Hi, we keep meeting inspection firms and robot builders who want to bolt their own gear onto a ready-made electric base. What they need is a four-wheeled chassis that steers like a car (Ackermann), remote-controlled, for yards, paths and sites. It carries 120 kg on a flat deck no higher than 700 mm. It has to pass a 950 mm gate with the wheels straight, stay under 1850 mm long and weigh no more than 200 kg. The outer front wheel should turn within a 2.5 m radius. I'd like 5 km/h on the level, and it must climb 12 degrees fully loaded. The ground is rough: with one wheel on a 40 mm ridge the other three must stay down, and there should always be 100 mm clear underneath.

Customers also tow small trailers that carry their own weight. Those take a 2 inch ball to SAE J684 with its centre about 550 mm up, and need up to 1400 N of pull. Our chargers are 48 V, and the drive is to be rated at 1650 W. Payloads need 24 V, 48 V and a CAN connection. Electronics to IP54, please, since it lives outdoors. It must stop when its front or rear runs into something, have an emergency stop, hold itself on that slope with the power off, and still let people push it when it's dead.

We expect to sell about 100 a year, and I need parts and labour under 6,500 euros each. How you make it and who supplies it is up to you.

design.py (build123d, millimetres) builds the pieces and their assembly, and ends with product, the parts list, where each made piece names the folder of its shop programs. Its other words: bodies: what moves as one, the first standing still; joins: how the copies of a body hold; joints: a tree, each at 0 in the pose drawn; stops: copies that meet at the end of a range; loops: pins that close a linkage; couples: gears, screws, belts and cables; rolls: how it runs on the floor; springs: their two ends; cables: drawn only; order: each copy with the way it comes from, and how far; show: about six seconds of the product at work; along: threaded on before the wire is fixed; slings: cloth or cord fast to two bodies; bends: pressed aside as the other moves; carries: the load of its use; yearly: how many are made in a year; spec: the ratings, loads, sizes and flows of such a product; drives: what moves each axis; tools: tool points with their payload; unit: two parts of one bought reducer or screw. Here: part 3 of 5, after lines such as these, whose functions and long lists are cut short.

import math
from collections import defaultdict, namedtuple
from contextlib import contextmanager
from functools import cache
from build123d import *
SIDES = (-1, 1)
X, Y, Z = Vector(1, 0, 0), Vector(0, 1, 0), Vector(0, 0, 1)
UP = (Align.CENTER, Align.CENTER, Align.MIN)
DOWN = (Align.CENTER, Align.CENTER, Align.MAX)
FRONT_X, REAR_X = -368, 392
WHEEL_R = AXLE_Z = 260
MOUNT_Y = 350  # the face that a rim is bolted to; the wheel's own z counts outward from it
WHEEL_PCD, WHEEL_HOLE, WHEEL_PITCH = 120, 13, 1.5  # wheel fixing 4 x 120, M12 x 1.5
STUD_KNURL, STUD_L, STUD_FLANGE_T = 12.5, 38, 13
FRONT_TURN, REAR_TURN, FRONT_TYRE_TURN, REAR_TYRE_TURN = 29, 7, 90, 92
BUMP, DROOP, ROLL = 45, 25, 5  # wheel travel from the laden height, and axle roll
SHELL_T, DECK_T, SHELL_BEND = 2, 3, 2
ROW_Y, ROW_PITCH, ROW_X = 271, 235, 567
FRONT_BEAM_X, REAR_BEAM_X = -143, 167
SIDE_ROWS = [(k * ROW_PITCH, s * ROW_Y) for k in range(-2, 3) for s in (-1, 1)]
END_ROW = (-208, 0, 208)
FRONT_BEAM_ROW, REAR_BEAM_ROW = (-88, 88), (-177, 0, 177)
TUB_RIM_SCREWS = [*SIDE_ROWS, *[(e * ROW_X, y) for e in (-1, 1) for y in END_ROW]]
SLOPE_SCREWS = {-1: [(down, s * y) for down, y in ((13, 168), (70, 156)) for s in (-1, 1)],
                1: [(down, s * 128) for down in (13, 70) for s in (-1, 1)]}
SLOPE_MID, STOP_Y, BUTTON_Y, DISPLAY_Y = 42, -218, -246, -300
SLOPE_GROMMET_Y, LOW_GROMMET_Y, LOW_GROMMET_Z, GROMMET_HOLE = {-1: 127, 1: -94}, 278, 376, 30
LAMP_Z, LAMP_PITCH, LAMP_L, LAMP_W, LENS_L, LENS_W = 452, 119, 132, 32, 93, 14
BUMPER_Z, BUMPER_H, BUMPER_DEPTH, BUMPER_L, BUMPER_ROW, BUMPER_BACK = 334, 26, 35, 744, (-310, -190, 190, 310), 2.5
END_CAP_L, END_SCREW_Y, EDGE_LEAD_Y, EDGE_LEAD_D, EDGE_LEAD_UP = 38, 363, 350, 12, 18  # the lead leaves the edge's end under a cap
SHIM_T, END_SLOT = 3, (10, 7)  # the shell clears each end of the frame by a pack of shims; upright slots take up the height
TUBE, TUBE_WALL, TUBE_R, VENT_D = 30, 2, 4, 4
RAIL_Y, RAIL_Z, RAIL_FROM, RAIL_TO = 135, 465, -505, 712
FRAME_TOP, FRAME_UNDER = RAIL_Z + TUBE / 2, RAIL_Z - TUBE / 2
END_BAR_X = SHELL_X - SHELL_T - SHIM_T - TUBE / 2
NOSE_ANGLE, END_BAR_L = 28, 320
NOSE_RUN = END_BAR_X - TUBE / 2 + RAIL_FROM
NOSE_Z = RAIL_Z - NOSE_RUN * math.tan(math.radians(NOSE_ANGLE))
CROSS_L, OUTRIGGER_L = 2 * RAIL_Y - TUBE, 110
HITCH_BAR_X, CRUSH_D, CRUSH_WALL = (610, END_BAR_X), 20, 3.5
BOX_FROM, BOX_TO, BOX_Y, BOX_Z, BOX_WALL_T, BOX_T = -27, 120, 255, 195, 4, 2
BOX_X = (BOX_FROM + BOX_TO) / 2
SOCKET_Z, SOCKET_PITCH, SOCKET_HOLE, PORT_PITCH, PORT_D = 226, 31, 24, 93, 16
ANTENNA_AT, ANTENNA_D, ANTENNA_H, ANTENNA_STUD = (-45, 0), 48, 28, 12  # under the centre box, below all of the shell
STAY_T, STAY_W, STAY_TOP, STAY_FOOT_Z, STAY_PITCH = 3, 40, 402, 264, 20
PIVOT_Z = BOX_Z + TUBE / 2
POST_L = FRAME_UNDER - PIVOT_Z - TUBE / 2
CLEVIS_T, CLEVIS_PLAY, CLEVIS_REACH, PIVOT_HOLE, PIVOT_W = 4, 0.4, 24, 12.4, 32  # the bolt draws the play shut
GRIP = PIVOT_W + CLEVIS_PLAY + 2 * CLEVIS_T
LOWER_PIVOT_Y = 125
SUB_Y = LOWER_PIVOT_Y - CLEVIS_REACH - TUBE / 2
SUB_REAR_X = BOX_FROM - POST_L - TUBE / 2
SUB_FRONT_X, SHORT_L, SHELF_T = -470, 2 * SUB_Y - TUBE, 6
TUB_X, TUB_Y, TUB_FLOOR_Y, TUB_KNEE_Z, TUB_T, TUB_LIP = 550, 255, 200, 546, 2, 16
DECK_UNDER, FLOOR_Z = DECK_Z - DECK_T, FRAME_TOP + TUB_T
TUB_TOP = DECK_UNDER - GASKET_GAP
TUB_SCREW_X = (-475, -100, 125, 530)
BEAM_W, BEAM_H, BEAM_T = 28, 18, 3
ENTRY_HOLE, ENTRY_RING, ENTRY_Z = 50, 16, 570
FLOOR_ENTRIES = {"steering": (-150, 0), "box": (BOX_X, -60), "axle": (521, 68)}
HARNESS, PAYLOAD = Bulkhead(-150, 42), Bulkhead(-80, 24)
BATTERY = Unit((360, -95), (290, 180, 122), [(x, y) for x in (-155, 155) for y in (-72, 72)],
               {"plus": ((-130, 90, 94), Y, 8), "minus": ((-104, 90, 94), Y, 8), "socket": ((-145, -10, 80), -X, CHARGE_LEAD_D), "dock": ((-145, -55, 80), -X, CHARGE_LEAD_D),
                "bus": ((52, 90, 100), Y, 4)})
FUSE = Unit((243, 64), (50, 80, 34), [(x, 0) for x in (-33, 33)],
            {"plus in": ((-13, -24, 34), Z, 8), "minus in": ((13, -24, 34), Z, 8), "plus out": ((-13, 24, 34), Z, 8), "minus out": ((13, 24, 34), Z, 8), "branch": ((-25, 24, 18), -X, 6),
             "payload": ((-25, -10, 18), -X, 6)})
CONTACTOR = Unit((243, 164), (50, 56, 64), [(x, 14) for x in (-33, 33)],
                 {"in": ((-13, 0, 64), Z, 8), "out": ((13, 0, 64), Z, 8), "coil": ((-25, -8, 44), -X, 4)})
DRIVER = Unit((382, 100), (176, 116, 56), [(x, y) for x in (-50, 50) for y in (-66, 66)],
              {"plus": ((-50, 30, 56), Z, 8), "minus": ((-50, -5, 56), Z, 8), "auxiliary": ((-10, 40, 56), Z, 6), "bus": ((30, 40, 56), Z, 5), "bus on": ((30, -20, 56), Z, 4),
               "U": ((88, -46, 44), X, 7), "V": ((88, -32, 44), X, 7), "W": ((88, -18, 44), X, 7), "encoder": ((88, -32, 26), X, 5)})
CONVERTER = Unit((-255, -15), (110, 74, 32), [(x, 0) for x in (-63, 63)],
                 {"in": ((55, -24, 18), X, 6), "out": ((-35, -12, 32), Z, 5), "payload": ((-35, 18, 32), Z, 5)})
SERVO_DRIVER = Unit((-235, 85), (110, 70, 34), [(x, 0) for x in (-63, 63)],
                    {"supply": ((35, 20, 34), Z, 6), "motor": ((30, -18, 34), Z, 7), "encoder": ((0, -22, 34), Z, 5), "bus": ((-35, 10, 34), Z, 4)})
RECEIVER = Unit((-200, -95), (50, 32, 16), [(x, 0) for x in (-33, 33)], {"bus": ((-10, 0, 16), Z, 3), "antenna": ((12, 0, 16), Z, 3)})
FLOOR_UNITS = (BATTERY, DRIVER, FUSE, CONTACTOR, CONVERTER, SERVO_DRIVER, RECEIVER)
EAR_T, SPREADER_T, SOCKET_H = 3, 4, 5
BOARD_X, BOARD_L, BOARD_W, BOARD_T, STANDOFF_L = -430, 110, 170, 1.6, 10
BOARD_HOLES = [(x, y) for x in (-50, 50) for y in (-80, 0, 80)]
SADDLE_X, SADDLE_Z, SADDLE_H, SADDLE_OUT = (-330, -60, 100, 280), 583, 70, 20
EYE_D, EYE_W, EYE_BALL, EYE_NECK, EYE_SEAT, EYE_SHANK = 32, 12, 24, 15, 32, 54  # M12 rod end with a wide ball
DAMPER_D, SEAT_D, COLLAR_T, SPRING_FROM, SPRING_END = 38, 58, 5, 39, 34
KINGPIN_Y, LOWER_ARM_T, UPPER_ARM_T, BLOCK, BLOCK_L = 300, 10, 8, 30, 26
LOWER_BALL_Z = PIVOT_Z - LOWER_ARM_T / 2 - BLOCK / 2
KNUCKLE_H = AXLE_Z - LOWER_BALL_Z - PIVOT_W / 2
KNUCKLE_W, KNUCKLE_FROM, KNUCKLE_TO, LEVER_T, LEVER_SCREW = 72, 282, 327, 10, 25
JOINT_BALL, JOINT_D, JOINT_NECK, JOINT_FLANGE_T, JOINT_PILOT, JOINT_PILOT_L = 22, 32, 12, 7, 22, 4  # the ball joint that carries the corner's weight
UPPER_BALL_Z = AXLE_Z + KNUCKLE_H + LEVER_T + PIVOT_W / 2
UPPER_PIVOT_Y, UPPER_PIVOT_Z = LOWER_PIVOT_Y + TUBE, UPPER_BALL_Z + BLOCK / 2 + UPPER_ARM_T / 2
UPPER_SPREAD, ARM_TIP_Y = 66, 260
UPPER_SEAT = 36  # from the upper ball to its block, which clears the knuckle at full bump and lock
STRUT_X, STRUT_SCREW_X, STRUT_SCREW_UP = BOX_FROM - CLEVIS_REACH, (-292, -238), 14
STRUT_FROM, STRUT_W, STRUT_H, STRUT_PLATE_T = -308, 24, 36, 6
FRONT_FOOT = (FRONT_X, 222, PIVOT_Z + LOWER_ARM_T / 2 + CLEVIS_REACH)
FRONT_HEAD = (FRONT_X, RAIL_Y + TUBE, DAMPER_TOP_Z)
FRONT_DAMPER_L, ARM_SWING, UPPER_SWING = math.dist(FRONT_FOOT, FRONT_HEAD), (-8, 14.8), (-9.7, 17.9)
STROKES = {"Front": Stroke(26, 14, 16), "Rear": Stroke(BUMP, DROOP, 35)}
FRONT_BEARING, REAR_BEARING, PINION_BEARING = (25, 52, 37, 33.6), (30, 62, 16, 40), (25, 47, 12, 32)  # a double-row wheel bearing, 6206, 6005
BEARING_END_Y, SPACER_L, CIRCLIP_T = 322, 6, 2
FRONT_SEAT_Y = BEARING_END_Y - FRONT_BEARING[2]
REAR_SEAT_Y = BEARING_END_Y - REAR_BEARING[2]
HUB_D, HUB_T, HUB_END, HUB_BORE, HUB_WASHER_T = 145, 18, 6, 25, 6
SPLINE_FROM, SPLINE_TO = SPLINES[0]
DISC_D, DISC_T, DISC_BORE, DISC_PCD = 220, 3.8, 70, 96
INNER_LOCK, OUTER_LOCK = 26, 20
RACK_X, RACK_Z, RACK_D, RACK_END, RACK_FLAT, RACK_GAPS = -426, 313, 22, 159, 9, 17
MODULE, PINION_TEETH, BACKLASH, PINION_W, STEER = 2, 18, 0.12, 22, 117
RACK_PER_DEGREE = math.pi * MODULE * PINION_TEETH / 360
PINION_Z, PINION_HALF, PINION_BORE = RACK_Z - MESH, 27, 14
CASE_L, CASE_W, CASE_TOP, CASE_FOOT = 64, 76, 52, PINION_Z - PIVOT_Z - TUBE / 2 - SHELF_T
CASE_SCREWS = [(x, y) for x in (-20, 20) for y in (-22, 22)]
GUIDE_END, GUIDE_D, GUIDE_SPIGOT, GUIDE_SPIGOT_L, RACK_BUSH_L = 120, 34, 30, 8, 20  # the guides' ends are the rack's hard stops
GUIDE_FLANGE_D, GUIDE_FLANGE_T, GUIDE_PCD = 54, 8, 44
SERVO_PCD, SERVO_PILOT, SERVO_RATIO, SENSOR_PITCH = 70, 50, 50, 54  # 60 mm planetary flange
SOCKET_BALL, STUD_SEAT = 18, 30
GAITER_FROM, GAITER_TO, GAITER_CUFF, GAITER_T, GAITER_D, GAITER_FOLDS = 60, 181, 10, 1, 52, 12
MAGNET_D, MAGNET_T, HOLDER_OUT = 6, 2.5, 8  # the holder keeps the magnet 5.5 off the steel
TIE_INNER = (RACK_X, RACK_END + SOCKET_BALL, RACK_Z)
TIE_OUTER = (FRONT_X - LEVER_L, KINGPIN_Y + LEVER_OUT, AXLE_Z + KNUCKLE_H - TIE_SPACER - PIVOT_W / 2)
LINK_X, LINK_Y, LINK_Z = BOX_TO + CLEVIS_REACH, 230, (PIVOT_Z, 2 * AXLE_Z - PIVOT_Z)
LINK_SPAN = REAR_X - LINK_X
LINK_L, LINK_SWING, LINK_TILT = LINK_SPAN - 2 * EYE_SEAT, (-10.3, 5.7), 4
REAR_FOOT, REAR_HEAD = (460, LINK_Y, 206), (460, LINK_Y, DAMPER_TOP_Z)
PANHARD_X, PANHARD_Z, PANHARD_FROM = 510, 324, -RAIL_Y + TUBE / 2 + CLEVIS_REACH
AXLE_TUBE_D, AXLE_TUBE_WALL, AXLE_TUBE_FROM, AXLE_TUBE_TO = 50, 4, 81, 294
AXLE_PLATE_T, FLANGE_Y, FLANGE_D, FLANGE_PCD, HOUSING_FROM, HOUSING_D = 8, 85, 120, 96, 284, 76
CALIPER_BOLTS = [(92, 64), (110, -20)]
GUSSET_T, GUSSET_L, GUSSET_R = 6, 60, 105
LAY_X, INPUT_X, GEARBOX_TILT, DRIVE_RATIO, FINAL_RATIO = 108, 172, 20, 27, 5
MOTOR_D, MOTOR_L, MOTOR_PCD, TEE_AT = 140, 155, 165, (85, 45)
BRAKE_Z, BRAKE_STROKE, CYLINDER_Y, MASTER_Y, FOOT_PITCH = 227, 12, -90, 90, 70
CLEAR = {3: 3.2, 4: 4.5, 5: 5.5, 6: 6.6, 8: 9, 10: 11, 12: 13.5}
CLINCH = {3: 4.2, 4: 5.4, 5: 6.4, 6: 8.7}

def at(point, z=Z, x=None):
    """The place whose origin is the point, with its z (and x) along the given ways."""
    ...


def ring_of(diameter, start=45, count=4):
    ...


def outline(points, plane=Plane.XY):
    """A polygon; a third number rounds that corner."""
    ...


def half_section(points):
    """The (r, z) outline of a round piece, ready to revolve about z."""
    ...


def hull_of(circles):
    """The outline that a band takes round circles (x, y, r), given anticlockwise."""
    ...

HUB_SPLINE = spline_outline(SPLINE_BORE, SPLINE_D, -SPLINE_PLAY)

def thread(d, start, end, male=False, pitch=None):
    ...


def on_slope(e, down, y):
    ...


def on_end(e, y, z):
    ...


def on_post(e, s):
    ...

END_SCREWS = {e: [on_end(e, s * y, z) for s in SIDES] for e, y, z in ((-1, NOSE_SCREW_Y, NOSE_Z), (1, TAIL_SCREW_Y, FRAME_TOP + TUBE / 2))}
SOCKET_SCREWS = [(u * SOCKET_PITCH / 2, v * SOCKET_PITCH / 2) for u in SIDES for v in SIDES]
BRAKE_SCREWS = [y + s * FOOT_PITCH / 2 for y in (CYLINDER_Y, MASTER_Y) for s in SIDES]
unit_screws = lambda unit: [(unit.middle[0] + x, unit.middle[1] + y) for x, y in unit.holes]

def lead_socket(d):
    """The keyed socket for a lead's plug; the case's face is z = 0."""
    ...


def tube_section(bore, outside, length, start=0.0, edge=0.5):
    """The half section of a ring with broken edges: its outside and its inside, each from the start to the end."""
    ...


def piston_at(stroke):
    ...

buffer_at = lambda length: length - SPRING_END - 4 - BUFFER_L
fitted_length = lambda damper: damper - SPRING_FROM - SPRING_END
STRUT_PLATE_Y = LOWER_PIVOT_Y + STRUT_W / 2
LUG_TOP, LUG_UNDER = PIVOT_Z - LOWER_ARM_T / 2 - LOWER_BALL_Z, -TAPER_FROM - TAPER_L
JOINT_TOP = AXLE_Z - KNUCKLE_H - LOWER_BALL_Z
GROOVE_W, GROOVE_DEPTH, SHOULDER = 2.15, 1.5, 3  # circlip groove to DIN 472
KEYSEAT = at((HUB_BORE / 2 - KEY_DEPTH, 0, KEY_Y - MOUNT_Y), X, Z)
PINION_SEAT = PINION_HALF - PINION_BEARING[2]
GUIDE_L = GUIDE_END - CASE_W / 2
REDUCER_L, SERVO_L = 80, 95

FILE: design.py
# ======================================================================== rear axle; flat pieces have x to the rear and y up, about the axle
TUBE_HOLE = AXLE_TUBE_D + 0.4


@cache
def make_axle_tube():
    return ring(AXLE_TUBE_D - 2 * AXLE_TUBE_WALL, AXLE_TUBE_D, AXLE_TUBE_TO - AXLE_TUBE_FROM)


def axle_plate(hulls, holes, t):
    with BuildPart() as plate:
        with BuildSketch():
            for circles in hulls:
                add(hull_of(circles))
            for d, spots in {TUBE_HOLE: [(0, 0)], **holes}.items():
                with Locations(spots):
                    Circle(d / 2, mode=Mode.SUBTRACT)
        extrude(amount=t / 2, both=True)
    return plate.part


@cache
def make_axle_flange(stock=0):
    """Its face toward the gearbox lies at +z."""
    with BuildPart() as flange:
        with BuildSketch(Plane.XY.offset(-AXLE_PLATE_T / 2)):
            Circle(FLANGE_D / 2)
            Circle(TUBE_HOLE / 2, mode=Mode.SUBTRACT)
            with Locations(ring_of(FLANGE_PCD)):
                Circle(CLEAR[8] / 2, mode=Mode.SUBTRACT)
        extrude(amount=AXLE_PLATE_T + stock)
    return flange.part


@cache
def make_link_plate():
    low, high, foot = (0, LINK_Z[0] - AXLE_Z), (0, LINK_Z[1] - AXLE_Z), (REAR_FOOT[0] - REAR_X, REAR_FOOT[2] - AXLE_Z)
    hulls = [[(*low, 17), (0, 0, 35), (*high, 17), (0, 0, 35)], [(*low, 17), (*foot, 15), (20, -38, 14)]]
    return axle_plate(hulls, {PIVOT_HOLE: [low, high, foot]}, CLEVIS_T)


@cache
def make_caliper_bracket():
    upper, lower = CALIPER_BOLTS
    return axle_plate([[(0, 0, 35), (*lower, 14), (*upper, 14)]], {10.5: CALIPER_BOLTS}, AXLE_PLATE_T)


@cache
def make_panhard_arm():
    return axle_plate([[(0, 0, 33), (PANHARD_X - REAR_X, PANHARD_Z - AXLE_Z, 32)]], {}, AXLE_PLATE_T)


@cache
def make_panhard_gusset():
    """x runs out from the axle along the arm, y from the arm's face along the tube."""
    r = AXLE_TUBE_D / 2
    with BuildPart() as gusset:
        extrude(outline([(r + 6, 0), (GUSSET_R, 0), (GUSSET_R, 6), (r + 8, GUSSET_L), (r, GUSSET_L), (r, 6)]), GUSSET_T / 2, both=True)
    return gusset.part


HOUSING_OUTSIDE = tube_section(0, HOUSING_D, KNUCKLE_TO - HOUSING_FROM, HOUSING_FROM - BEARING_END_Y, 1)[0]
HOUSING_INSIDE = [(r, y - BEARING_END_Y) for r, y in ((REAR_BEARING[1] / 2 + 0.5, KNUCKLE_TO), (REAR_BEARING[1] / 2, KNUCKLE_TO - 0.5), (REAR_BEARING[1] / 2, REAR_SEAT_Y), (27, REAR_SEAT_Y),
                                                      (27, REAR_SEAT_Y - 3), (20, REAR_SEAT_Y - 3), (20, AXLE_TUBE_TO), (TUBE_HOLE / 2, AXLE_TUBE_TO), (TUBE_HOLE / 2, HOUSING_FROM))]


@cache
def make_bearing_housing():
    with BuildPart() as housing:
        revolve(half_section(HOUSING_OUTSIDE + HOUSING_INSIDE), Axis.Z)
        Cylinder(REAR_BEARING[1] / 2 + GROOVE_DEPTH, GROOVE_W, align=UP, mode=Mode.SUBTRACT)
    return housing.part


@cache
def make_brake_disc():
    with BuildPart() as disc:
        with BuildSketch():
            Circle(DISC_D / 2)
            Circle(DISC_BORE / 2 + 0.1, mode=Mode.SUBTRACT)
            with Locations(ring_of(DISC_PCD)):
                Circle(CLEAR[8] / 2, mode=Mode.SUBTRACT)
        extrude(amount=DISC_T)
    return disc.part


DISC_Y = MOUNT_Y - HUB_T - DISC_T / 2
CALIPER_FOOT = HOUSING_FROM - DISC_Y


@cache
def caliper(s):
    """z = 0 is the middle of the disc; the left one has its outer face toward +z."""
    with BuildPart() as body:
        extrude(outline([(80, -42, 8), (116, -62, 10), (136, -25, 40), (136, 20, 14), (118, 30, 4), (80, 28, 8)]), 20, both=True)
        fillet(body.edges().group_by(Axis.Z)[-1], 3)
        with Locations((98, -2, 0)):
            Cylinder(17, 48)  # piston housings
        with Locations((108, 42, 0)):
            Cylinder(13, 36)  # guide boss
        with Locations((108, 42, 18)):
            Hole(6, 3)
        with Locations(at((121, 24, 12), X + Y)):
            add(hexagon(8, 8))  # bleed nipple
            Cylinder(2.5, 15, align=UP)
        extrude(hull_of([(*CALIPER_BOLTS[1], 12), (112, 40, 12), (*CALIPER_BOLTS[0], 12), (92, 0, 12)]).moved(Pos(0, 0, CALIPER_FOOT)), -CALIPER_FOOT - 16)
        with Locations([at((*p, CALIPER_FOOT), -Z) for p in CALIPER_BOLTS]):
            Hole(5, 20)
        Cylinder(DISC_D / 2 + 3, DISC_T + 4, mode=Mode.SUBTRACT)
        with Locations((96, -4, 0)):
            Box(34, 50, DISC_T + 14.4, mode=Mode.SUBTRACT)
        if s > 0:
            mirror(about=Plane.XY, mode=Mode.REPLACE)
    return body.part


@cache
def make_brake_pad():
    with BuildPart() as pad:
        Box(28, 49.6, 7)
    return pad.part


# ---- gearbox and motor: z runs along the axle to the right, x toward the motor
GEAR_BEARINGS = [(x, z) for x in (LAY_X, INPUT_X) for z in (-72, -15)]
FLANGE_SCREWS = ring_of(FLANGE_PCD, 45 - GEARBOX_TILT)
MOTOR_SCREWS = [(INPUT_X + x, y) for x, y in ring_of(MOTOR_PCD)]
GEARBOX_THREADS = [thread(8, (*p, s * FLANGE_Y), (*p, s * (FLANGE_Y - 16))) for s in SIDES for p in FLANGE_SCREWS]
GEARBOX_THREADS += [thread(8, (*p, 0), (*p, -14)) for p in MOTOR_SCREWS] + [thread(6, (*TEE_AT, -76), (*TEE_AT, -64))]


@cache
def make_gear_case():
    band = lambda wall, z: hull_of([(0, 0, 93 + wall), (LAY_X, 0, 60 + wall), (INPUT_X, 0, 24 + wall), (LAY_X, 0, 60 + wall)]).moved(Pos(0, 0, z))
    with BuildPart() as case:
        extrude(band(5, -76), 76)
        extrude(band(11, -42), 10)  # the flange between its halves
        Cylinder(FLANGE_D / 2, 2 * FLANGE_Y)
        with BuildSketch():
            with Locations((INPUT_X, 0)):
                RectangleRounded(MOTOR_D, MOTOR_D, 12)
        extrude(amount=-14)
        extrude(band(0, -60), 45, mode=Mode.SUBTRACT)
        half = [(52, 60), (34, 60), (34, 75), (12.55, 75), (12.55, AXLE_TUBE_FROM - 1), (AXLE_TUBE_D / 2 + 0.1, AXLE_TUBE_FROM - 1), (AXLE_TUBE_D / 2 + 0.1, FLANGE_Y), (0, FLANGE_Y)]
        revolve(half_section(half + [(r, -z) for r, z in half[::-1]]), Axis.Z, mode=Mode.SUBTRACT)
        with Locations([(x, 0, z) for x, z in GEAR_BEARINGS]):
            Cylinder(21, 12, align=UP, mode=Mode.SUBTRACT)
        with Locations((INPUT_X, 0)):
            Hole(22, 3)
        for t in GEARBOX_THREADS:
            with Locations(at(t["from"], Vector(t["from"]) - Vector(t["to"]))):
                Hole(t["d"] / 2, math.dist(t["from"], t["to"]))
    return case.part


@cache
def make_differential_cage():
    """With its ring gear and cross pin; teeth are drawn at their pitch circles."""
    with BuildPart() as cage:
        revolve(half_section([(12.6, -75), (19.97, -75), (19.97, -59.9), (23, -59.9), (23, -58), (90, -58), (90, -38), (48, -38), (48, 52), (23, 58), (23, 59.9), (19.97, 59.9), (19.97, 75),
                              (12.6, 75), (12.6, 52), (17.05, 52), (17.05, 30), (36, 30), (36, -30), (17.05, -30), (17.05, -52), (12.6, -52)]), Axis.Z)
        Box(44, 100, 52, mode=Mode.SUBTRACT)
        Cylinder(7, 90, rotation=(0, 90, 0))
    return cage.part


@cache
def make_side_gear():
    """With its output shaft and the splined sleeve that takes a half-shaft."""
    section = [(0, 14), (20, 14), (33, 23), (33, 29.9), (17, 29.9), (17, 48), (12.5, 48), (12.5, SPLINE_FROM - 5), (18.5, SPLINE_FROM - 5), (18.5, SPLINE_TO - 2), (0, SPLINE_TO - 2)]
    with BuildPart() as gear:
        revolve(half_section([(r, y - MOUNT_Y) for r, y in section]), Axis.Z)
        extrude(outline(HUB_SPLINE, Plane.XY.offset(SPLINE_FROM - 1 - MOUNT_Y)), SPLINE_TO - SPLINE_FROM, dir=Z, mode=Mode.SUBTRACT)
    return gear.part


@cache
def make_differential_pinion():
    with BuildPart() as pinion:
        revolve(half_section([(7.05, 20.3), (13.7, 20.3), (18.5, 27.3), (15, 32.5), (7.05, 32.5)]), Axis.Z)
    return pinion.part


@cache
def make_layshaft():
    with BuildPart() as shaft:
        revolve(half_section([(0, -71), (9.97, -71), (9.97, -59.9), (17.8, -59.9), (17.8, -34), (53.8, -34), (53.8, -19), (13, -19), (13, -15.1), (9.97, -15.1), (9.97, -4), (0, -4)]), Axis.Z)
    return shaft.part


@cache
def make_input_pinion():
    with BuildPart() as shaft:
        revolve(half_section([(0, -71), (9.97, -71), (9.97, -59.9), (13, -59.9), (13, -40), (10, -37), (10, -18), (13, -18), (13, -15.1), (9.97, -15.1), (9.97, -3), (0, -3)]), Axis.Z)
        with BuildSketch(Plane.XY.offset(-3)):
            RegularPolygon(6.03, 6, major_radius=False)
        extrude(amount=-14, mode=Mode.SUBTRACT)
    return shaft.part


TERMINAL_Z, TERMINAL_R, BRAKE_PLUG = 60, 82, Vector(-0.8, 0.6)  # the plugs of brake and encoder face up and to the rear


@cache
def make_motor_stator():
    with BuildPart() as stator:
        with BuildSketch():
            RectangleRounded(MOTOR_D, MOTOR_D, 12)
            with Locations(ring_of(MOTOR_PCD)):
                Circle(CLEAR[8] / 2, mode=Mode.SUBTRACT)
        extrude(amount=10)
        Cylinder(21.97, 2.5, align=DOWN)
        Cylinder(MOTOR_D / 2 - 8, MOTOR_L, align=UP)
        with Locations((0, 0, 10)), PolarLocations(MOTOR_D / 2 - 5, 28):
            Box(10, 3.5, MOTOR_L - 25, align=UP)
        with Locations(Rot(0, 0, -GEARBOX_TILT)), Locations((0, TERMINAL_R - 5, TERMINAL_Z)):
            Box(56, 38, 60)
        revolve(half_section([(0, -3), (10.03, -3), (10.03, 20), (38.5, 20), (38.5, MOTOR_L - 20), (10.03, MOTOR_L - 20), (10.03, MOTOR_L), (0, MOTOR_L)]), Axis.Z, mode=Mode.SUBTRACT)
    return stator.part


@cache
def make_motor_rotor():
    with BuildPart() as rotor:
        revolve(half_section([(0, -2), (10, -2), (10, 20.1), (38, 20.1), (38, MOTOR_L - 20.1), (10, MOTOR_L - 20.1), (10, MOTOR_L + 28), (4, MOTOR_L + 28), (4, MOTOR_L + 44), (0, MOTOR_L + 44)]), Axis.Z)
        with BuildSketch():
            RegularPolygon(6, 6, major_radius=False)
        extrude(amount=-16)
    return rotor.part


@cache
def make_motor_brake():
    """Its hand lever hangs down behind the centre box: held over against its spring, it frees the drive without power."""
    with BuildPart() as brake:
        add(ring(20.4, 112, 30, MOTOR_L))
        with BuildSketch(Plane.XY.offset(MOTOR_L + 9).rotated((0, 0, -GEARBOX_TILT))):
            Circle(63)
            Circle(59, mode=Mode.SUBTRACT)
            with Locations((0, 7)):
                Rectangle(130, 65, align=(Align.CENTER, Align.MIN), mode=Mode.SUBTRACT)
        extrude(amount=12)  # the lever's yoke
        with Locations(Location((0, 0, MOTOR_L + 15), (0, 0, -GEARBOX_TILT))):
            with Locations([at((s * 54, 0, 0), X * s) for s in SIDES]):
                Cylinder(4, 11, align=UP)
            with Locations(at((0, -61, 0), -Y)):
                Cylinder(4, 50, align=UP)
            with Locations((0, -112, 0)):
                Sphere(10)
            with Locations(at(BRAKE_PLUG * 56, BRAKE_PLUG)):
                add(lead_socket(5))
    return brake.part


@cache
def make_motor_encoder():
    with BuildPart() as encoder:
        revolve(half_section([(r, MOTOR_L + z) for r, z in ((4.2, 30), (30, 30), (30, 45), (27, 48), (0, 48), (0, 45), (4.2, 45))]), Axis.Z)
        with Locations(Location((0, 0, MOTOR_L + 38), (0, 0, -GEARBOX_TILT))), Locations(at(BRAKE_PLUG * 30, BRAKE_PLUG)):
            add(lead_socket(5))
    return encoder.part


TEE_PORTS = {"in": at((20, 0, 7), X), -1: at((0, 13, 22), Z), 1: at((0, -28, 7), -Y)}


@cache
def make_brake_tee():
    with BuildPart() as tee:
        Box(22, 40, 14, align=UP)
        with Locations(list(TEE_PORTS.values())):
            Cylinder(6, 12, align=DOWN)
        Hole(CLEAR[6] / 2)
    return tee.part


# ======================================================================== standard parts
@cache
def ring(bore, outside, length, start=0.0):
    with BuildPart() as part:
        revolve(half_section([(bore / 2, start), (outside / 2, start), (outside / 2, start + length), (bore / 2, start + length)]), Axis.Z)
    return part.part


@cache
def hexagon(flats, height, bore=0):
    corner = flats / math.sqrt(3)
    edge = 0.8 * (corner - flats / 2)
    with BuildPart() as part:
        with BuildSketch():
            RegularPolygon(corner, 6)
        extrude(amount=height)
        revolve(half_section([(bore / 2, 0), (flats / 2, 0), (corner + 0.01, edge), (corner + 0.01, height - edge), (flats / 2, height), (bore / 2, height)]), Axis.Z, mode=Mode.INTERSECT)
    return part.part


@cache
def socket_screw(d, length):
    head, key = {3: (5.5, 2.5), 4: (7, 3), 5: (8.5, 4), 6: (10, 5), 8: (13, 6), 10: (16, 8), 12: (18, 10)}[d]
    with BuildPart() as screw:
        revolve(half_section([(0, -length), (d / 2 - 0.4, -length), (d / 2, 0.4 - length), (d / 2, 0), (head / 2, 0), (head / 2, 0.9 * d), (head / 2 - 0.09 * d, d), (0, d)]), Axis.Z)
        with BuildSketch(Plane.XY.offset(d)):
            RegularPolygon(key / 2, 6, major_radius=False)
        extrude(amount=-0.55 * d, mode=Mode.SUBTRACT)
    return screw.part


@cache
def button_screw(d, length):
    head, height, key = {4: (7.6, 2.2, 2.5), 5: (9.5, 2.75, 3), 6: (10.5, 3.3, 4), 8: (14, 4.4, 5)}[d]
    with BuildPart() as screw:
        revolve(half_section([(0, -length), (d / 2, -length), (d / 2, 0), (head / 2, 0), (head / 2, 0.15 * height), (0.41 * head, 0.55 * height), (0.22 * head, height), (0, height)]), Axis.Z)
        with BuildSketch(Plane.XY.offset(height)):
            RegularPolygon(key / 2, 6, major_radius=False)
        extrude(amount=-0.6 * height, mode=Mode.SUBTRACT)
    return screw.part

@cache
def sunk_screw(d, length):
    head = 1.12 * d
    with BuildPart() as screw:
        revolve(half_section([(0, -length), (d / 2, -length), (d / 2, d / 2 - head), (head, 0), (0, 0)]), Axis.Z)
        with BuildSketch():
            RegularPolygon(d / 3, 6, major_radius=False)
        extrude(amount=-0.4 * d, mode=Mode.SUBTRACT)
    return screw.part


@cache
def hex_bolt(d, length):
    with BuildPart() as bolt:
        add(hexagon(*{8: (13, 5.3), 10: (16, 6.4)}[d]))
        Cylinder(d / 2, length, align=DOWN)
    return bolt.part


@cache
def nylon_nut(d):
    flats, height, total = {12: (18, 10.8, 14.4), 16: (24, 10.5, 16)}[d]
    with BuildPart() as nut:
        add(hexagon(flats, height, d))
        revolve(half_section([(d / 2, height), (0.47 * flats, height), (0.4 * flats, total), (d / 2, total)]), Axis.Z)
    return nut.part


@cache
def clinch_nut(d):
    body, height = {4: (7.9, 2), 5: (8.7, 2), 6: (11, 4)}[d]
    with BuildPart() as nut:
        revolve(half_section([(d / 2, -0.9), (CLINCH[d] / 2, -0.9), (CLINCH[d] / 2, 0), (body / 2, 0), (body / 2, height), (d / 2, height)]), Axis.Z)
    return nut.part


@cache
def pin(d, length, start=0.0):
    with BuildPart() as part:
        with Locations((0, 0, start)):
            Cylinder(d / 2, length, align=UP)
    return part.part


def inner_ring(bearing):
    return ring(bearing[0], bearing[3], bearing[2])


def outer_ring(bearing):
    return ring(bearing[3] + 0.6, bearing[1], bearing[2])


@cache
def wheel_bearing(outer):
    """Two cones back to back, with their rollers, and the double cup round them."""
    bore, outside, width, rib = FRONT_BEARING
    race = [(rib / 2, 0), (rib / 2, 4), (rib / 2 - 2.5, 14), (rib / 2 - 2.5, width - 14), (rib / 2, width - 4), (rib / 2, width)]
    seat = (outside if outer else bore) / 2
    with BuildPart() as ring_:
        revolve(half_section([(r + 0.03 * outer, z) for r, z in race] + [(seat, width), (seat, 0)]), Axis.Z)
    return ring_.part


@cache
def circlip(bore):
    with BuildPart() as clip:
        add(ring(bore - 6, bore + 2 * GROOVE_DEPTH, CIRCLIP_T))
        with Locations((bore / 2, 0, 0)):
            Box(12, 14, 10, mode=Mode.SUBTRACT)
    return clip.part


# ======================================================================== where each copy sits, what holds it, and when it goes in
COPIES, BODIES, JOINS, GROUPS, STEPS = defaultdict(list), defaultdict(list, frame=[]), [], [], [[]]
JOINTS, LOOPS, STOPS, SPRINGS, BENDS, SLINGS = [], [], [], [], [], []
HAND = {-1: "left", 1: "right"}
plain = lambda vector: [round(v, 4) for v in Vector(vector)]
sided = lambda point, s: Vector(point[0], s * point[1], point[2])


def place(piece, location, body="frame"):
    COPIES[piece].append(location)
    BODIES[body].append(f"{piece}-{len(COPIES[piece])}")
    return BODIES[body][-1]


def join(copy, others, how):
    JOINS.extend([copy, other, how] for other in ([others] if isinstance(others, str) else others))


def put(copies, way=None, travel=60):
    """One step of the assembly; the first of a group comes from nowhere, and a list of moves is a path."""
    move = {} if not STEPS[-1] else {"path": [plain(m) for m in way]} if isinstance(way, list) else {"from": plain(way.normalized()), "travel": travel}
    STEPS[-1].append({"put": [copies] if isinstance(copies, str) else copies, **move})


def fit(piece, location, body="frame", way=None, travel=60, to=(), how="weld"):
    """Places a copy, brings it in (along its own z unless a way is given) and joins it."""
    copy = place(piece, location, body)
    put(copy, Plane(location).z_dir if way is None else way, travel)
    join(copy, to, how)
    return copy


def fit_all(piece, locations, body="frame", travel=30, to=(), how="press"):
    """Screws, nuts and the like, each along its own z; those that point the same way go in together."""
    steps = defaultdict(list)
    for location in locations:
        steps[tuple(plain(Plane(location).z_dir))].append(copy := place(piece, location, body))
        join(copy, to, how)
    for way, copies in steps.items():
        put(copies, Vector(way), travel)


@contextmanager
def aside(name):
    STEPS.append([])
    yield "@" + name
    GROUPS.append({"group": name, "steps": STEPS.pop()})


def joint(name, kind, on, moves, point, axis, **more):
    JOINTS.append({"name": name, "type": kind, "on": on, "moves": moves, "at": plain(point), "axis": plain(Vector(axis).normalized()), **more})


def loop(first, second, point, axis, **more):
    LOOPS.append({"between": [first, second], "at": plain(point), "axis": plain(axis), **more})


behind = lambda location, t: location * Location((0, 0, -t), (180, 0, 0))  # the far face of a sheet
flat = lambda s, x, y, z: at((x, s * y, z), Z * s, X)  # a level plate, turned over on the left
upright = lambda s, y: at((REAR_X, s * y, AXLE_Z), -Y, X)  # a plate across the rear axle
axial = lambda s, x, y, turn=0: at((x, s * y, AXLE_Z), Y * s, X.rotate(Axis.Y, -turn))  # z outward along a wheel's axis


def pivot_bolt(point, head, body="frame", nut_first=None):
    """Where a nut can't be run on, it is brought in along the path nut_first and held while the bolt is turned."""
    bolt, nut = at(point + head * (GRIP / 2), head), at(point - head * (GRIP / 2), -head)
    if nut_first:
        fit("Pivot nut", nut, body, nut_first)
    fit("Pivot bolt", bolt, body, travel=62)
    if not nut_first:
        fit("Pivot nut", nut, body, travel=21)


def rod_end(point, shank, bolt, body, ball_body, seat=EYE_SEAT):
    """Screws a rod end with its lock nut into the piece that lies along its shank."""
    with aside(f"rod end {len(COPIES['Rod end']) + 1}") as group:
        put([place("Rod end", at(point, bolt - shank * bolt.dot(shank), shank), body), place("Rod end ball", at(point, bolt), ball_body)])
        fit("Lock nut", at(point + shank * (seat - 6), shank), body, travel=32)
    put(group, -shank, 40)


def link(body, start, end, bolt):
    way = (end - start).normalized()
    with aside(body) as group:
        fit("Link", at(start + way * EYE_SEAT, way), body)
        rod_end(start, way, bolt, body, "frame")
        rod_end(end, -way, bolt, body, "rear axle")
    return group


def damper(name, kind, foot, head, bolt, foot_body):
    way, length = (head - foot).normalized(), (head - foot).length
    frame = at(foot, way, bolt)
    with aside(name) as group:
        body, rod = place(f"{kind} damper", frame, name), place(f"{kind} damper rod", frame, name + " rod")
        buffer = place(f"{kind} bump stop", frame * Pos(0, 0, buffer_at(length)), name + " rod")
        put([body, rod, buffer, place(f"{kind} damper ball", at(foot, bolt), foot_body), place(f"{kind} damper ball", at(head, bolt))])
        spring = fit(f"{kind} spring", frame * Pos(0, 0, SPRING_FROM), name, -way, length)
        for k in (1, 2):  # the second collar locks the first
            fit("Preload collar", frame * Pos(0, 0, SPRING_FROM - k * COLLAR_T), name, -way, 70)
    SPRINGS.append({"copy": spring, "from": [name, plain(foot + way * SPRING_FROM)], "to": [name + " rod", plain(head - way * SPRING_END)]})
    stroke = STROKES[kind]
    joint(name + " stroke", "slide", name, name + " rod", foot + way * piston_at(stroke), way, range=[-stroke.bump, stroke.droop])
    STOPS.extend({"joint": name + " stroke", "at": end, "between": [rod, body]} for end in (-stroke.bump, stroke.droop))
    BENDS.append([buffer, body])
    return group


def weld_frame():
    tube = lambda piece, start, along, way, to, up=Z: fit(piece, at(start, up, along), way=way, travel=80, to=to)
    clevis = lambda pin_, out, bolt, to: fit("Clevis", at(Vector(pin_) - out * CLEVIS_REACH, out, bolt), to=to)
    rail = {-1: tube("Rail", (RAIL_FROM, -RAIL_Y, RAIL_Z), X, Z, ())}
    cross = {x: tube("Cross tube", (x, -CROSS_L / 2, RAIL_Z), Y, Y, rail[-1]) for x in (FRONT_X, SUB_REAR_X, REAR_HEAD[0])}
    rail[1] = tube("Rail", (RAIL_FROM, RAIL_Y, RAIL_Z), X, Y, cross.values())
    slope = X.rotate(Axis.Y, -NOSE_ANGLE)
    nose = [tube("Nose tube", (RAIL_FROM - NOSE_RUN, s * RAIL_Y, NOSE_Z), slope, -X, rail[s], slope.cross(Y)) for s in SIDES]
    nose_bar = tube("Nose bar", (-END_BAR_X, -END_BAR_L / 2, NOSE_Z), Y, -X, nose)
    hitch_bars = [tube("Hitch bar", (x, -END_BAR_L / 2, FRAME_TOP + TUBE / 2), Y, Z, rail.values()) for x in HITCH_BAR_X]
    for x, bar in zip(HITCH_BAR_X, hitch_bars):
        fit("Crush sleeve", Pos(x, 0, FRAME_TOP), to=bar)
    front_wall = fit("Box wall", at((BOX_FROM + BOX_WALL_T / 2, 0, BOX_Z), X, Y), way=-Z, to=rail.values())
    with aside("trough") as group:
        trough = fit("Box trough", Pos(BOX_X, 0, BOX_Z))
        fit_all("Clinch nut M6", [behind(at((BOX_X + u * STAY_PITCH / 2, s * BOX_Y, STAY_FOOT_Z), Y * s), BOX_T) for s in SIDES for u in SIDES], to=trough)
        fit_all("Clinch nut M4", [behind(SOCKET_FACE * Pos(p), BOX_T) for p in SOCKET_SCREWS], to=trough)
    put(group, X, 200)
    join(trough, front_wall, "weld")
    rear_wall = fit("Box wall", at((BOX_TO - BOX_WALL_T / 2, 0, BOX_Z), X, Y), way=-Z, travel=300, to=[trough, *rail.values()])
    lower = {}
    for s in SIDES:
        posts = [tube("Post", (x, s * SUB_Y, PIVOT_Z + TUBE / 2), Z, -Z, cross[x], X) for x in (FRONT_X, SUB_REAR_X)]
        lower[s] = tube("Lower rail", (SUB_FRONT_X, s * SUB_Y, PIVOT_Z), X, -Z, posts)
        upper = tube("Post", (SUB_REAR_X + 20 - POST_L, s * (SUB_Y + TUBE), UPPER_PIVOT_Z), X, Y * s, posts)
        clevis((FRONT_X, s * LOWER_PIVOT_Y, PIVOT_Z), Y * s, X, lower[s])
        clevis((STRUT_X, s * LOWER_PIVOT_Y, PIVOT_Z), -X, Y, front_wall)
        for u in SIDES:
            clevis((FRONT_X + u * UPPER_SPREAD, s * UPPER_PIVOT_Y, UPPER_PIVOT_Z), Y * s, X, upper)
        for z in LINK_Z:
            clevis((LINK_X, s * LINK_Y, z), X, Y, rear_wall)
        for head, bolt in ((FRONT_HEAD, X), (REAR_HEAD, Y)):
            clevis(sided(head, s), -Z, bolt, tube("Outrigger", (head[0], s * (RAIL_Y + TUBE / 2), RAIL_Z), Y * s, Y * s, rail[s]))
    brace = tube("Short tube", (SUB_REAR_X, -SHORT_L / 2, PIVOT_Z), Y, -Z, lower.values())
    tube("Post", (SUB_REAR_X + TUBE / 2, 0, PIVOT_Z), X, -Z, [brace, front_wall])
    fit("Steering shelf", Pos(RACK_X, 0, PIVOT_Z + TUBE / 2), way=-X, travel=100, to=lower.values())
    clevis((PANHARD_X, PANHARD_FROM, PANHARD_Z), Y, X, tube("Short tube", (PANHARD_X, -RAIL_Y, FRAME_UNDER - SHORT_L), Z, -Z, rail[-1], X))
    # after coating
    for s in SIDES:
        fit_all("Rivet nut", [Pos(x, s * RAIL_Y, FRAME_TOP) for x in TUB_SCREW_X], to=rail[s], how="crimp")
    for e, bar in ((-1, nose_bar), (1, hitch_bars[1])):
        fit_all("Rivet nut", [spot * Pos(0, 0, -SHELL_T - SHIM_T) for spot in END_SCREWS[e]], to=bar, how="crimp")


SOCKET_FACE = at((BOX_X, -BOX_Y, SOCKET_Z), -Y, X)
ANTENNA = at(Vector(BOX_X, 0, BOX_Z) + Vector(ANTENNA_AT), -Z)


def fill_centre_box():
    fit("Antenna", ANTENNA)
    fit("Antenna nut", behind(ANTENNA, BOX_T), travel=20)
    fit("Charging socket", SOCKET_FACE)
    fit_all("Screw M4", [SOCKET_FACE * Pos(*p, 3) for p in SOCKET_SCREWS])
    cylinder, master = (at((BOX_X, y, BRAKE_Z), Y, Z) for y in (CYLINDER_Y, MASTER_Y))
    put([place("Master cylinder", master), place("Master piston", master, "brake rod")], [Z * 80, X * 200])
    put([place("Brake cylinder", cylinder), place("Brake rod", cylinder, "brake rod")], [-Y * 18, Z * 100, Y * 30, X * 200])
    fit_all("Button screw M6", [at((BOX_X, y, BOX_Z), -Z) for y in BRAKE_SCREWS])
    joint("brake", "slide", "frame", "brake rod", (BOX_X, CYLINDER_Y + 50, BRAKE_Z), Y, range=[0, BRAKE_STROKE])


def bearing(kind, location, fixed, turning, seat=(), shaft=(), way=None, travel=60):
    outer, inner = place(f"{kind} bearing", location, fixed), place(f"{kind} bearing ring", location, turning)
    put([outer, inner], Plane(location).z_dir if way is None else way, travel)
    join(outer, seat, "press")
    join(inner, shaft, "press")
    return outer, inner


def build_steering_gear():
    along = lambda x: at((RACK_X + x, 0, PINION_Z), X, Z)
    with aside("steering gear") as group:
        case = fit("Steering case", Pos(RACK_X, 0, PINION_Z))
        _, first = bearing("Pinion", along(-PINION_HALF), "frame", "pinion", case, travel=70)
        for s in SIDES:
            out = at((RACK_X, s * CASE_W / 2, RACK_Z), Y * s, X)
            guide = fit("Rack guide", out)
            fit_all("Screw M5 long", [out * Pos(*p, GUIDE_FLANGE_T) for p in ring_of(GUIDE_PCD)], travel=GUIDE_L)
            fit("Rack bush", out * Pos(0, 0, GUIDE_L - 1 - RACK_BUSH_L), to=guide, how="press")
        fit("Rack", at((RACK_X, 0, RACK_Z), -Z, Y), "rack", Y, 320)
        pinion = fit("Pinion", along(0), "pinion", travel=70, to=first, how="press")
        bearing("Pinion", along(PINION_SEAT), "frame", "pinion", case, pinion)
        holder = fit("Magnet holder", behind(along(0), PINION_HALF), "pinion", to=pinion, how="glue")
        fit("Sensor magnet", behind(along(0), PINION_HALF + HOLDER_OUT - MAGNET_T), "pinion", to=holder, how="glue")
        face = at((RACK_X - CASE_L / 2, 0, PINION_Z), -X, -Y)
        fit("Angle sensor", face)
        fit_all("Screw M4", [face * Pos(s * SENSOR_PITCH / 2, -8, 4) for s in SIDES])
        flange = along(CASE_L / 2)
        put([place("Servo reducer", flange), place("Servo output", flange, "pinion"), place("Servo stator", flange), place("Servo rotor", flange, "servo rotor")], X, 50)
        fit_all("Screw M5 long", [flange * Pos(*p, 8) for p in ring_of(SERVO_PCD)])
    put(group, -X, 500)
    fit_all("Screw M8", [at((RACK_X + x, y, PIVOT_Z + TUBE / 2), -Z) for x, y in CASE_SCREWS])
    joint("steering", "hinge", "frame", "pinion", (RACK_X, 0, PINION_Z), X, range=[-STEER, STEER])
    joint("servo rotor", "hinge", "frame", "servo rotor", (RACK_X + CASE_L / 2 + REDUCER_L + 35, 0, PINION_Z), X)
    joint("rack", "slide", "frame", "rack", (RACK_X, 0, RACK_Z), -Y, range=[-round(STEER * RACK_PER_DEGREE, 1), round(STEER * RACK_PER_DEGREE, 1)])


def fix_hub(hub, face, body):
    """A hub's group, its washer and its nut on a shaft's end."""
    put(hub, Plane(face).z_dir, 70)
    fit("Hub washer", face * Pos(0, 0, HUB_END), body)
    fit("Hub nut", face * Pos(0, 0, HUB_END + HUB_WASHER_T), body)


def build_front_corner(s):
    lower, upper, knuckle, wheel, tie, strut = (f"{HAND[s]} {n}" for n in ("lower arm", "upper arm", "knuckle", "front wheel", "tie rod", "front damper"))
    out = Y * s
    low_pivot, strut_ball = Vector(FRONT_X, s * LOWER_PIVOT_Y, PIVOT_Z), Vector(STRUT_X, s * LOWER_PIVOT_Y, PIVOT_Z)
    high_pivots = [Vector(FRONT_X + u * UPPER_SPREAD, s * UPPER_PIVOT_Y, UPPER_PIVOT_Z) for u in SIDES]
    low_ball, high_ball = (Vector(FRONT_X, s * KINGPIN_Y, z) for z in (LOWER_BALL_Z, UPPER_BALL_Z))
    foot, head, inner, outer = (sided(p, s) for p in (FRONT_FOOT, FRONT_HEAD, TIE_INNER, TIE_OUTER))

    def finish_arm(plate, body, pivots):
        sleeves = [fit("Pivot sleeve", at(p, X), body, -out, to=plate) for p in pivots]
        for p, sleeve, way in zip(pivots, sleeves, (-X, X)):
            for u in SIDES:
                fit("Arm bush", at(p, X * u), body, travel=16, to=sleeve, how="press")
            fit("Arm bush tube", at(p, X), way=way, travel=40)

    with aside(lower) as group:
        plate = fit("Lower arm", flat(s, FRONT_X, LOWER_PIVOT_Y, PIVOT_Z), lower)
        fit("Strut plate", at(strut_ball + out * (STRUT_W + STRUT_PLATE_T) / 2, -Y, X), lower, -out, to=plate)
        fit("Clevis", at(foot - Z * CLEVIS_REACH, Z, X), lower, to=plate)
        fit("Joint lug", at(low_ball, X * s, out), lower, -Z, to=plate)
        finish_arm(plate, lower, [low_pivot])
    put(group, out, 200)
    pivot_bolt(low_pivot, -X)
    with aside(f"{HAND[s]} strut") as group:
        fit("Strut", at(strut_ball, -Y, X), lower)
        rod_end(strut_ball, -X, Y, lower, "frame")
    put(group, -Z, 80)
    pivot_bolt(strut_ball, out)
    fit_all("Screw M10", [at((x, s * (STRUT_PLATE_Y + STRUT_PLATE_T), PIVOT_Z + STRUT_SCREW_UP), out) for x in STRUT_SCREW_X], lower, 40)
    put(damper(strut, "Front", foot, head, X, lower), out, 200)
    pivot_bolt(foot, -X, lower)
    pivot_bolt(head, -X)
    on_rack = at((RACK_X, 0, RACK_Z), out, -X)
    with aside(f"{HAND[s]} gaiter") as group:
        gaiter = fit("Rack gaiter", on_rack, "rack")
        fit("Gaiter clip", on_rack * Pos(0, 0, GAITER_FROM + GAITER_CUFF / 2), way=-out, travel=15, to=gaiter, how="clamp")
        fit("Gaiter clip", on_rack * Pos(0, 0, GAITER_TO - GAITER_CUFF / 2), "rack", travel=15, to=gaiter, how="clamp")
    put(group, out, 200)
    SLINGS.append([gaiter, "frame", "rack"])
    way = (outer - inner).normalized()
    with aside(f"{HAND[s]} axial joint") as axial_joint:
        put([place("Rack socket", at(inner - out * SOCKET_BALL, out, X), "rack"), place("Ball stud", at(inner, way), tie)])
        fit("Lock nut", at(inner + way * (STUD_SEAT - 6), way), tie, travel=32)
    with aside(tie) as group:
        fit("Tie rod", at(inner + way * STUD_SEAT, way), tie)
        put(axial_joint, -way, 40)
        rod_end(outer, -way, Z, tie, knuckle)
    put(group, out, 200)
    on_axis = lambda y: axial(s, FRONT_X, y, FRONT_TURN)
    with aside(knuckle) as group:
        upright_ = fit("Knuckle", at((FRONT_X, s * KINGPIN_Y, AXLE_Z), out, X * -s), knuckle)
        _, race = bearing("Front", on_axis(FRONT_SEAT_Y), knuckle, wheel, upright_)
        fit("Spindle", on_axis(MOUNT_Y), wheel, -out, 120, race, "press")
        fit("Front circlip", on_axis(BEARING_END_Y), knuckle, travel=70, to=upright_, how="snap")
        fit("Front spacer", on_axis(BEARING_END_Y), wheel, travel=70)
        top = AXLE_Z + KNUCKLE_H + LEVER_T
        fit_all("Hollow dowel", [Pos(FRONT_X + u * LEVER_SCREW, s * KINGPIN_Y, AXLE_Z + KNUCKLE_H) for u in SIDES], knuckle)
        fit("Steering arm", flat(s, FRONT_X, KINGPIN_Y, top - LEVER_T / 2), knuckle, Z)
        fit_all("Button screw M8", [Pos(FRONT_X + u * LEVER_SCREW, s * KINGPIN_Y, top) for u in SIDES], knuckle, 35)
        ball = at(low_ball, Z, X)
        put([place("Ball joint", ball, knuckle), place("Joint stud", ball, lower), place("Joint boot", ball, lower)], -Z, 20)
        fit_all("Screw M8", [ball * at((u * LEVER_SCREW, 0, JOINT_TOP - JOINT_FLANGE_T), -Z) for u in SIDES], knuckle)
        with aside(f"{HAND[s]} front hub") as studded:
            hub = fit("Hub", on_axis(MOUNT_Y), wheel)
            fit_all("Wheel stud", [behind(on_axis(MOUNT_Y) * Pos(p), STUD_FLANGE_T) for p in ring_of(WHEEL_PCD, 0)], wheel, 45, hub)
        fit("Key", on_axis(MOUNT_Y) * KEYSEAT, wheel)
        fix_hub(studded, on_axis(MOUNT_Y), wheel)
    put(group, [Z * 40, out * 200])
    fit("Pivot nut", at(low_ball + Z * LUG_UNDER, -Z), lower, travel=20)
    with aside(upper) as group:
        plate = fit("Upper arm", flat(s, FRONT_X, UPPER_PIVOT_Y, UPPER_PIVOT_Z), upper)
        fit("Joint block", at(high_ball - out * UPPER_SEAT, out, X), upper, -Z, to=plate)
        finish_arm(plate, upper, high_pivots)
        rod_end(high_ball, -out, Z, upper, knuckle, UPPER_SEAT)
    put(group, [Z * 12, out * 260])
    for p, way_in in zip(high_pivots, (-X, X)):
        pivot_bolt(p, way_in, nut_first=[Z * 35, out * 250])
    fit("Upper kingpin bolt", at(high_ball + Z * PIVOT_W / 2, Z), knuckle, travel=70)
    fit("Tie spacer", at(outer + Z * PIVOT_W / 2), knuckle, -X, 40)
    fit("Tie bolt", at((outer.X, outer.Y, top)), knuckle, travel=69)
    fit("Pivot nut", at(outer - Z * PIVOT_W / 2, -Z), knuckle, travel=20)

    joint(lower, "hinge", "frame", lower, low_pivot, X * s, range=list(ARM_SWING))
    joint(upper, "hinge", "frame", upper, high_pivots[0], X * s, range=list(UPPER_SWING))
    joint(f"{HAND[s]} steering pivot", "ball", lower, knuckle, low_ball, Z, range={"turn": sorted((s * OUTER_LOCK, -s * INNER_LOCK))})
    joint(wheel, "hinge", knuckle, wheel, (FRONT_X, s * BEARING_END_Y, AXLE_Z), -Y)
    joint(tie, "ball", "rack", tie, inner, way)
    joint(strut, "hinge", lower, strut, foot, X)
    loop(upper, knuckle, high_ball, Z, type="ball")
    loop(tie, knuckle, outer, Z, type="ball")
    loop(strut + " rod", "frame", head, X)


GEARBOX = at((REAR_X, 0, AXLE_Z), Y, (-X).rotate(Axis.Y, GEARBOX_TILT))
MOTOR = GEARBOX * Pos(INPUT_X, 0, 0)
TEE = GEARBOX * at((*TEE_AT, -76), -Z, X)


def build_axle_end(s):
    axle, wheel, out = "rear axle", f"{HAND[s]} rear wheel", Y * s
    on_axis = lambda y: axial(s, REAR_X, y, REAR_TURN)
    with aside(f"{HAND[s]} axle tube") as group:
        tube = fit("Axle tube", on_axis(AXLE_TUBE_FROM), axle)
        fit("Axle flange", at((REAR_X, s * (FLANGE_Y + AXLE_PLATE_T / 2), AXLE_Z), -out, X), axle, to=tube)
        if s > 0:
            clevis = Vector(PANHARD_X, PANHARD_FROM + LINK_SPAN + CLEVIS_REACH, PANHARD_Z)
            arm = fit("Panhard arm", upright(s, clevis.Y + AXLE_PLATE_T / 2), axle, out, 150, tube)
            radial = Vector(PANHARD_X - REAR_X, 0, PANHARD_Z - AXLE_Z).normalized()
            fit("Panhard gusset", at((REAR_X, clevis.Y, AXLE_Z), Y.cross(radial), radial), axle, radial, 100, [arm, tube])
            fit("Clevis", at(clevis, -Y, X), axle, to=arm)
        for u in SIDES:
            fit("Link plate", upright(s, LINK_Y + u * (GRIP - CLEVIS_T) / 2), axle, out, 120, tube)
        fit("Caliper bracket", upright(s, HOUSING_FROM - AXLE_PLATE_T / 2), axle, out, to=tube)
        housing = fit("Bearing housing", on_axis(BEARING_END_Y), axle, to=tube)
    put(group, out, 50)
    fit_all("Screw M8", [GEARBOX * at((*p, s * (FLANGE_Y + AXLE_PLATE_T)), Z * s) for p in FLANGE_SCREWS], axle)
    with aside(f"{HAND[s]} half-shaft") as group:
        shaft = fit("Half-shaft", on_axis(MOUNT_Y), wheel)
        outer, _ = bearing("Rear", on_axis(REAR_SEAT_Y), axle, wheel, shaft=shaft, travel=90)
    put(group, out, 340)
    join(outer, housing, "press")
    fit("Rear circlip", on_axis(BEARING_END_Y), axle, travel=70, to=housing, how="snap")
    with aside(f"{HAND[s]} rear hub") as group:
        fit("Drive hub", on_axis(MOUNT_Y), wheel)
        fit("Brake disc", on_axis(DISC_Y - DISC_T / 2), wheel, -out)
        fit_all("Disc screw", [on_axis(DISC_Y - DISC_T / 2) * at(p, -Z) for p in ring_of(DISC_PCD)], wheel)
    fix_hub(group, on_axis(MOUNT_Y), wheel)
    middle = upright(s, DISC_Y)
    put([place(f"{HAND[s].title()} caliper", middle, axle), *[place(f"{HAND[s].title()} pad", middle * Pos(96, -4, u * (DISC_T / 2 + 3.7)), axle) for u in SIDES]], X, 90)
    fit_all("Caliper bolt", [at((REAR_X + x, s * (HOUSING_FROM - AXLE_PLATE_T), AXLE_Z + z), -out) for x, z in CALIPER_BOLTS], axle)
    joint(wheel, "hinge", axle, wheel, (REAR_X, s * REAR_SEAT_Y, AXLE_Z), -Y)


def hang_rear_axle():
    axle = "rear axle"
    with aside(axle) as group:
        put([place("Gear case", GEARBOX, axle), place("Differential cage", GEARBOX, "differential"),
             *[place("Cage bearing", GEARBOX * Pos(0, 0, z), axle) for z in (-75, 60)],
             *[place("Gear bearing", GEARBOX * Pos(x, 0, z), axle) for x, z in GEAR_BEARINGS],
             *[place("Differential pinion", GEARBOX * at((0, 0, 0), X * s), "differential") for s in SIDES],
             *[place("Side gear", axial(s, REAR_X, MOUNT_Y, REAR_TURN), f"{HAND[s]} rear wheel") for s in SIDES],
             place("Layshaft", GEARBOX * Pos(LAY_X, 0, 0), "layshaft"), place("Input pinion", MOTOR, "drive rotor")])
        put([place("Motor stator", MOTOR, axle), place("Motor rotor", MOTOR, "drive rotor"), place("Motor brake", MOTOR, axle), place("Motor encoder", MOTOR, axle)], Y, 40)
        fit_all("Screw M8", [GEARBOX * Pos(*p, 10) for p in MOTOR_SCREWS], axle)
        fit("Brake tee", TEE, axle)
        fit("Tee screw", TEE * Pos(0, 0, 14), axle)
        for s in SIDES:
            build_axle_end(s)
    put(group, -Z, 400)
    for s in SIDES:
        for z, level, way in zip(LINK_Z, ("lower", "upper"), (-Z, Z)):
            name, start, end = f"{HAND[s]} {level} link", Vector(LINK_X, s * LINK_Y, z), Vector(REAR_X, s * LINK_Y, z)
            put(link(name, start, end, Y), way, 80)
            pivot_bolt(start, Y * s)
            pivot_bolt(end, Y * s, axle)
            if (s, level) == (-1, "lower"):
                joint(name, "ball", "frame", name, start, Y, range={"turn": list(LINK_SWING), "tilt": [-LINK_TILT, LINK_TILT], "lean": [-LINK_TILT, LINK_TILT]})
                joint(axle, "ball", name, axle, end, X, range={"turn": [-ROLL, ROLL]})
            else:
                joint(name, "ball", "frame", name, start, X)
                loop(name, axle, end, Y, type="ball")
    start = Vector(PANHARD_X, PANHARD_FROM, PANHARD_Z)
    put(link("lateral rod", start, start + Y * LINK_SPAN, X), -Z, 200)
    pivot_bolt(start, X)
    pivot_bolt(start + Y * LINK_SPAN, X, axle, nut_first=[-X * 16, -Y * 50, -Z * 250])
    joint("lateral rod", "ball", "frame", "lateral rod", start, Y)
    loop("lateral rod", axle, start + Y * LINK_SPAN, X, type="ball")
    for s in SIDES:
        name, foot, head = f"{HAND[s]} rear damper", sided(REAR_FOOT, s), sided(REAR_HEAD, s)
        put(damper(name, "Rear", foot, head, Y, axle), X, 200)
        pivot_bolt(foot, Y * -s, axle)
        pivot_bolt(head, Y * s)
        joint(name, "ball", axle, name, foot, Z)
        loop(name + " rod", "frame", head, Y, type="ball")
    joint("drive", "hinge", axle, "differential", GEARBOX.position, -Y)
    joint("layshaft", "hinge", axle, "layshaft", (GEARBOX * Pos(LAY_X, 0, -40)).position, -Y)
    joint("drive rotor", "hinge", axle, "drive rotor", (MOTOR * Pos(0, 0, MOTOR_L / 2)).position, -Y)


bulkhead = lambda e, kind: at((e * (TUB_X + TUB_T), e * kind.y, ENTRY_Z), X * e, Y * e)
floor_entry = lambda name: at((*FLOOR_ENTRIES[name], FLOOR_Z), Z, Y if name == "box" else X)
BOARD_Z = FRAME_TOP + STANDOFF_L


def fit_tub():
    with aside("tub") as group:
        tub = fit("Tub", Pos(0, 0, FRAME_TOP))
        ends = {e: fit("Tub end", at((e * TUB_X, 0, FRAME_TOP), Z, X * e), way=X * e, to=tub) for e in SIDES}
        for piece, x, row in (("Front beam", FRONT_BEAM_X, FRONT_BEAM_ROW), ("Rear beam", REAR_BEAM_X, REAR_BEAM_ROW)):
            with aside(piece.lower()) as with_nuts:
                beam = fit(piece, Pos(x, 0, DECK_UNDER), to=tub)
                fit_all("Clinch nut M6", [behind(Pos(x, y, DECK_UNDER), BEAM_T) for y in row], travel=10, to=beam)
            put(with_nuts, Z)
        for sheet, spots in ((tub, SIDE_ROWS), *[(ends[e], [(e * ROW_X, y) for y in END_ROW]) for e in SIDES]):
            fit_all("Clinch nut M6", [behind(Pos(*p, TUB_TOP), TUB_T) for p in spots], travel=10, to=sheet)
        seal = fit("Tub gasket", Pos(0, 0, TUB_TOP), to=[tub, *ends.values()], how="glue")
        fit_all("Gasket stop", [Pos(*p, TUB_TOP) for p in TUB_RIM_SCREWS], to=seal)
        fit_all("Clinch nut M5", [at((*p, FRAME_TOP), -Z) for unit in FLOOR_UNITS for p in unit_screws(unit)], to=tub)
        for x, y in BOARD_HOLES:
            fit("Standoff", Pos(BOARD_X + x, y, FRAME_TOP), way=-Z, to=tub, how="press")
        for e in SIDES:
            for name, kind in (("Harness", HARNESS), ("Payload", PAYLOAD)):
                fit(f"{name} socket", bulkhead(e, kind), travel=20)
                fit(f"{name} nut", behind(bulkhead(e, kind), TUB_T), travel=20)
            fit("Payload cap", bulkhead(e, PAYLOAD), travel=20)
        for name in FLOOR_ENTRIES:
            fit(f"{name.title()} entry", floor_entry(name), travel=20, to=tub, how="snap")
        fit_all("Cable saddle", [at((x, s * (TUB_Y - TUB_T), SADDLE_Z), Y * -s, Z) for x in SADDLE_X for s in SIDES], to=tub, how="glue")
    put(group, Z, 100)
    fit_all("Button screw M6", [Pos(x, s * RAIL_Y, FLOOR_Z) for x in TUB_SCREW_X for s in SIDES])
    fit("Controller board", Pos(BOARD_X, 0, BOARD_Z), travel=200)
    fit_all("Screw M3", [Pos(BOARD_X + x, y, BOARD_Z + BOARD_T) for x, y in BOARD_HOLES])
    fit("Heat spreader", Pos(*DRIVER.middle, FLOOR_Z), travel=200)
    for piece, unit, z in (("Motor driver", DRIVER, FLOOR_Z + SPREADER_T), ("Fuse", FUSE, FLOOR_Z), ("Contactor", CONTACTOR, FLOOR_Z), ("Converter", CONVERTER, FLOOR_Z),
                           ("Servo driver", SERVO_DRIVER, FLOOR_Z), ("Receiver", RECEIVER, FLOOR_Z), ("Battery", BATTERY, FLOOR_Z)):
        fit(piece, Pos(*unit.middle, z), travel=200)
        fit_all("Screw M5", [Pos(*p, z + EAR_T) for p in unit_screws(unit)])

def dress_end(e, panel):
    """Lamps, bumper, grommets and accessory screws of one end panel."""
    slope = [on_slope(e, *p) for p in SLOPE_SCREWS[e]]
    fit_all("Clinch nut M6", [behind(p, SHELL_T) for p in slope], to=panel)
    fit_all("Screw M6", slope)
    for spot in (on_slope(e, SLOPE_MID, SLOPE_GROMMET_Y[e]), on_end(e, e * LOW_GROMMET_Y, LOW_GROMMET_Z)):
        fit("Grommet", spot, travel=20, to=panel, how="snap")
    for s in SIDES:
        face, holes = on_post(e, s), [Pos(u * LAMP_PITCH / 2, 0) for u in SIDES]
        fit_all("Clinch nut M4", [behind(face * p, SHELL_T) for p in holes], travel=10, to=panel)
        put([place("Lamp", face), place("Amber lens", face * Pos(0, 0, 10)), place("Blue lens", face * Location((0, 0, 10), (0, 0, 180)))], Plane(face).z_dir)
        fit_all("Lamp screw", [face * p * Pos(0, 0, 2.5) for p in holes])
    fit_all("Clinch nut M5", [behind(on_end(e, y, BUMPER_Z), SHELL_T) for y in BUMPER_ROW], to=panel)
    fit("Bumper rail", on_end(e, 0, BUMPER_Z))
    fit_all("Button screw M5", [on_end(e, y, BUMPER_Z) * Pos(0, 0, BUMPER_BACK) for y in BUMPER_ROW])
    fit("Safety edge", on_end(e, 0, BUMPER_Z), way=Y * -e, travel=BUMPER_L)  # the end with the lead goes in last
    caps = [on_end(e, 0, BUMPER_Z) * Rot(0, 0, turn) for turn in (0, 180)]
    fit_all("End cap", caps)
    for head in (behind(cap * Pos(0, END_SCREW_Y), SHELL_T) for cap in caps):
        fit("Screw M4", head, way=[X * (-20 * e), Y * (-0.3 * head.position.Y), -Z * 120])
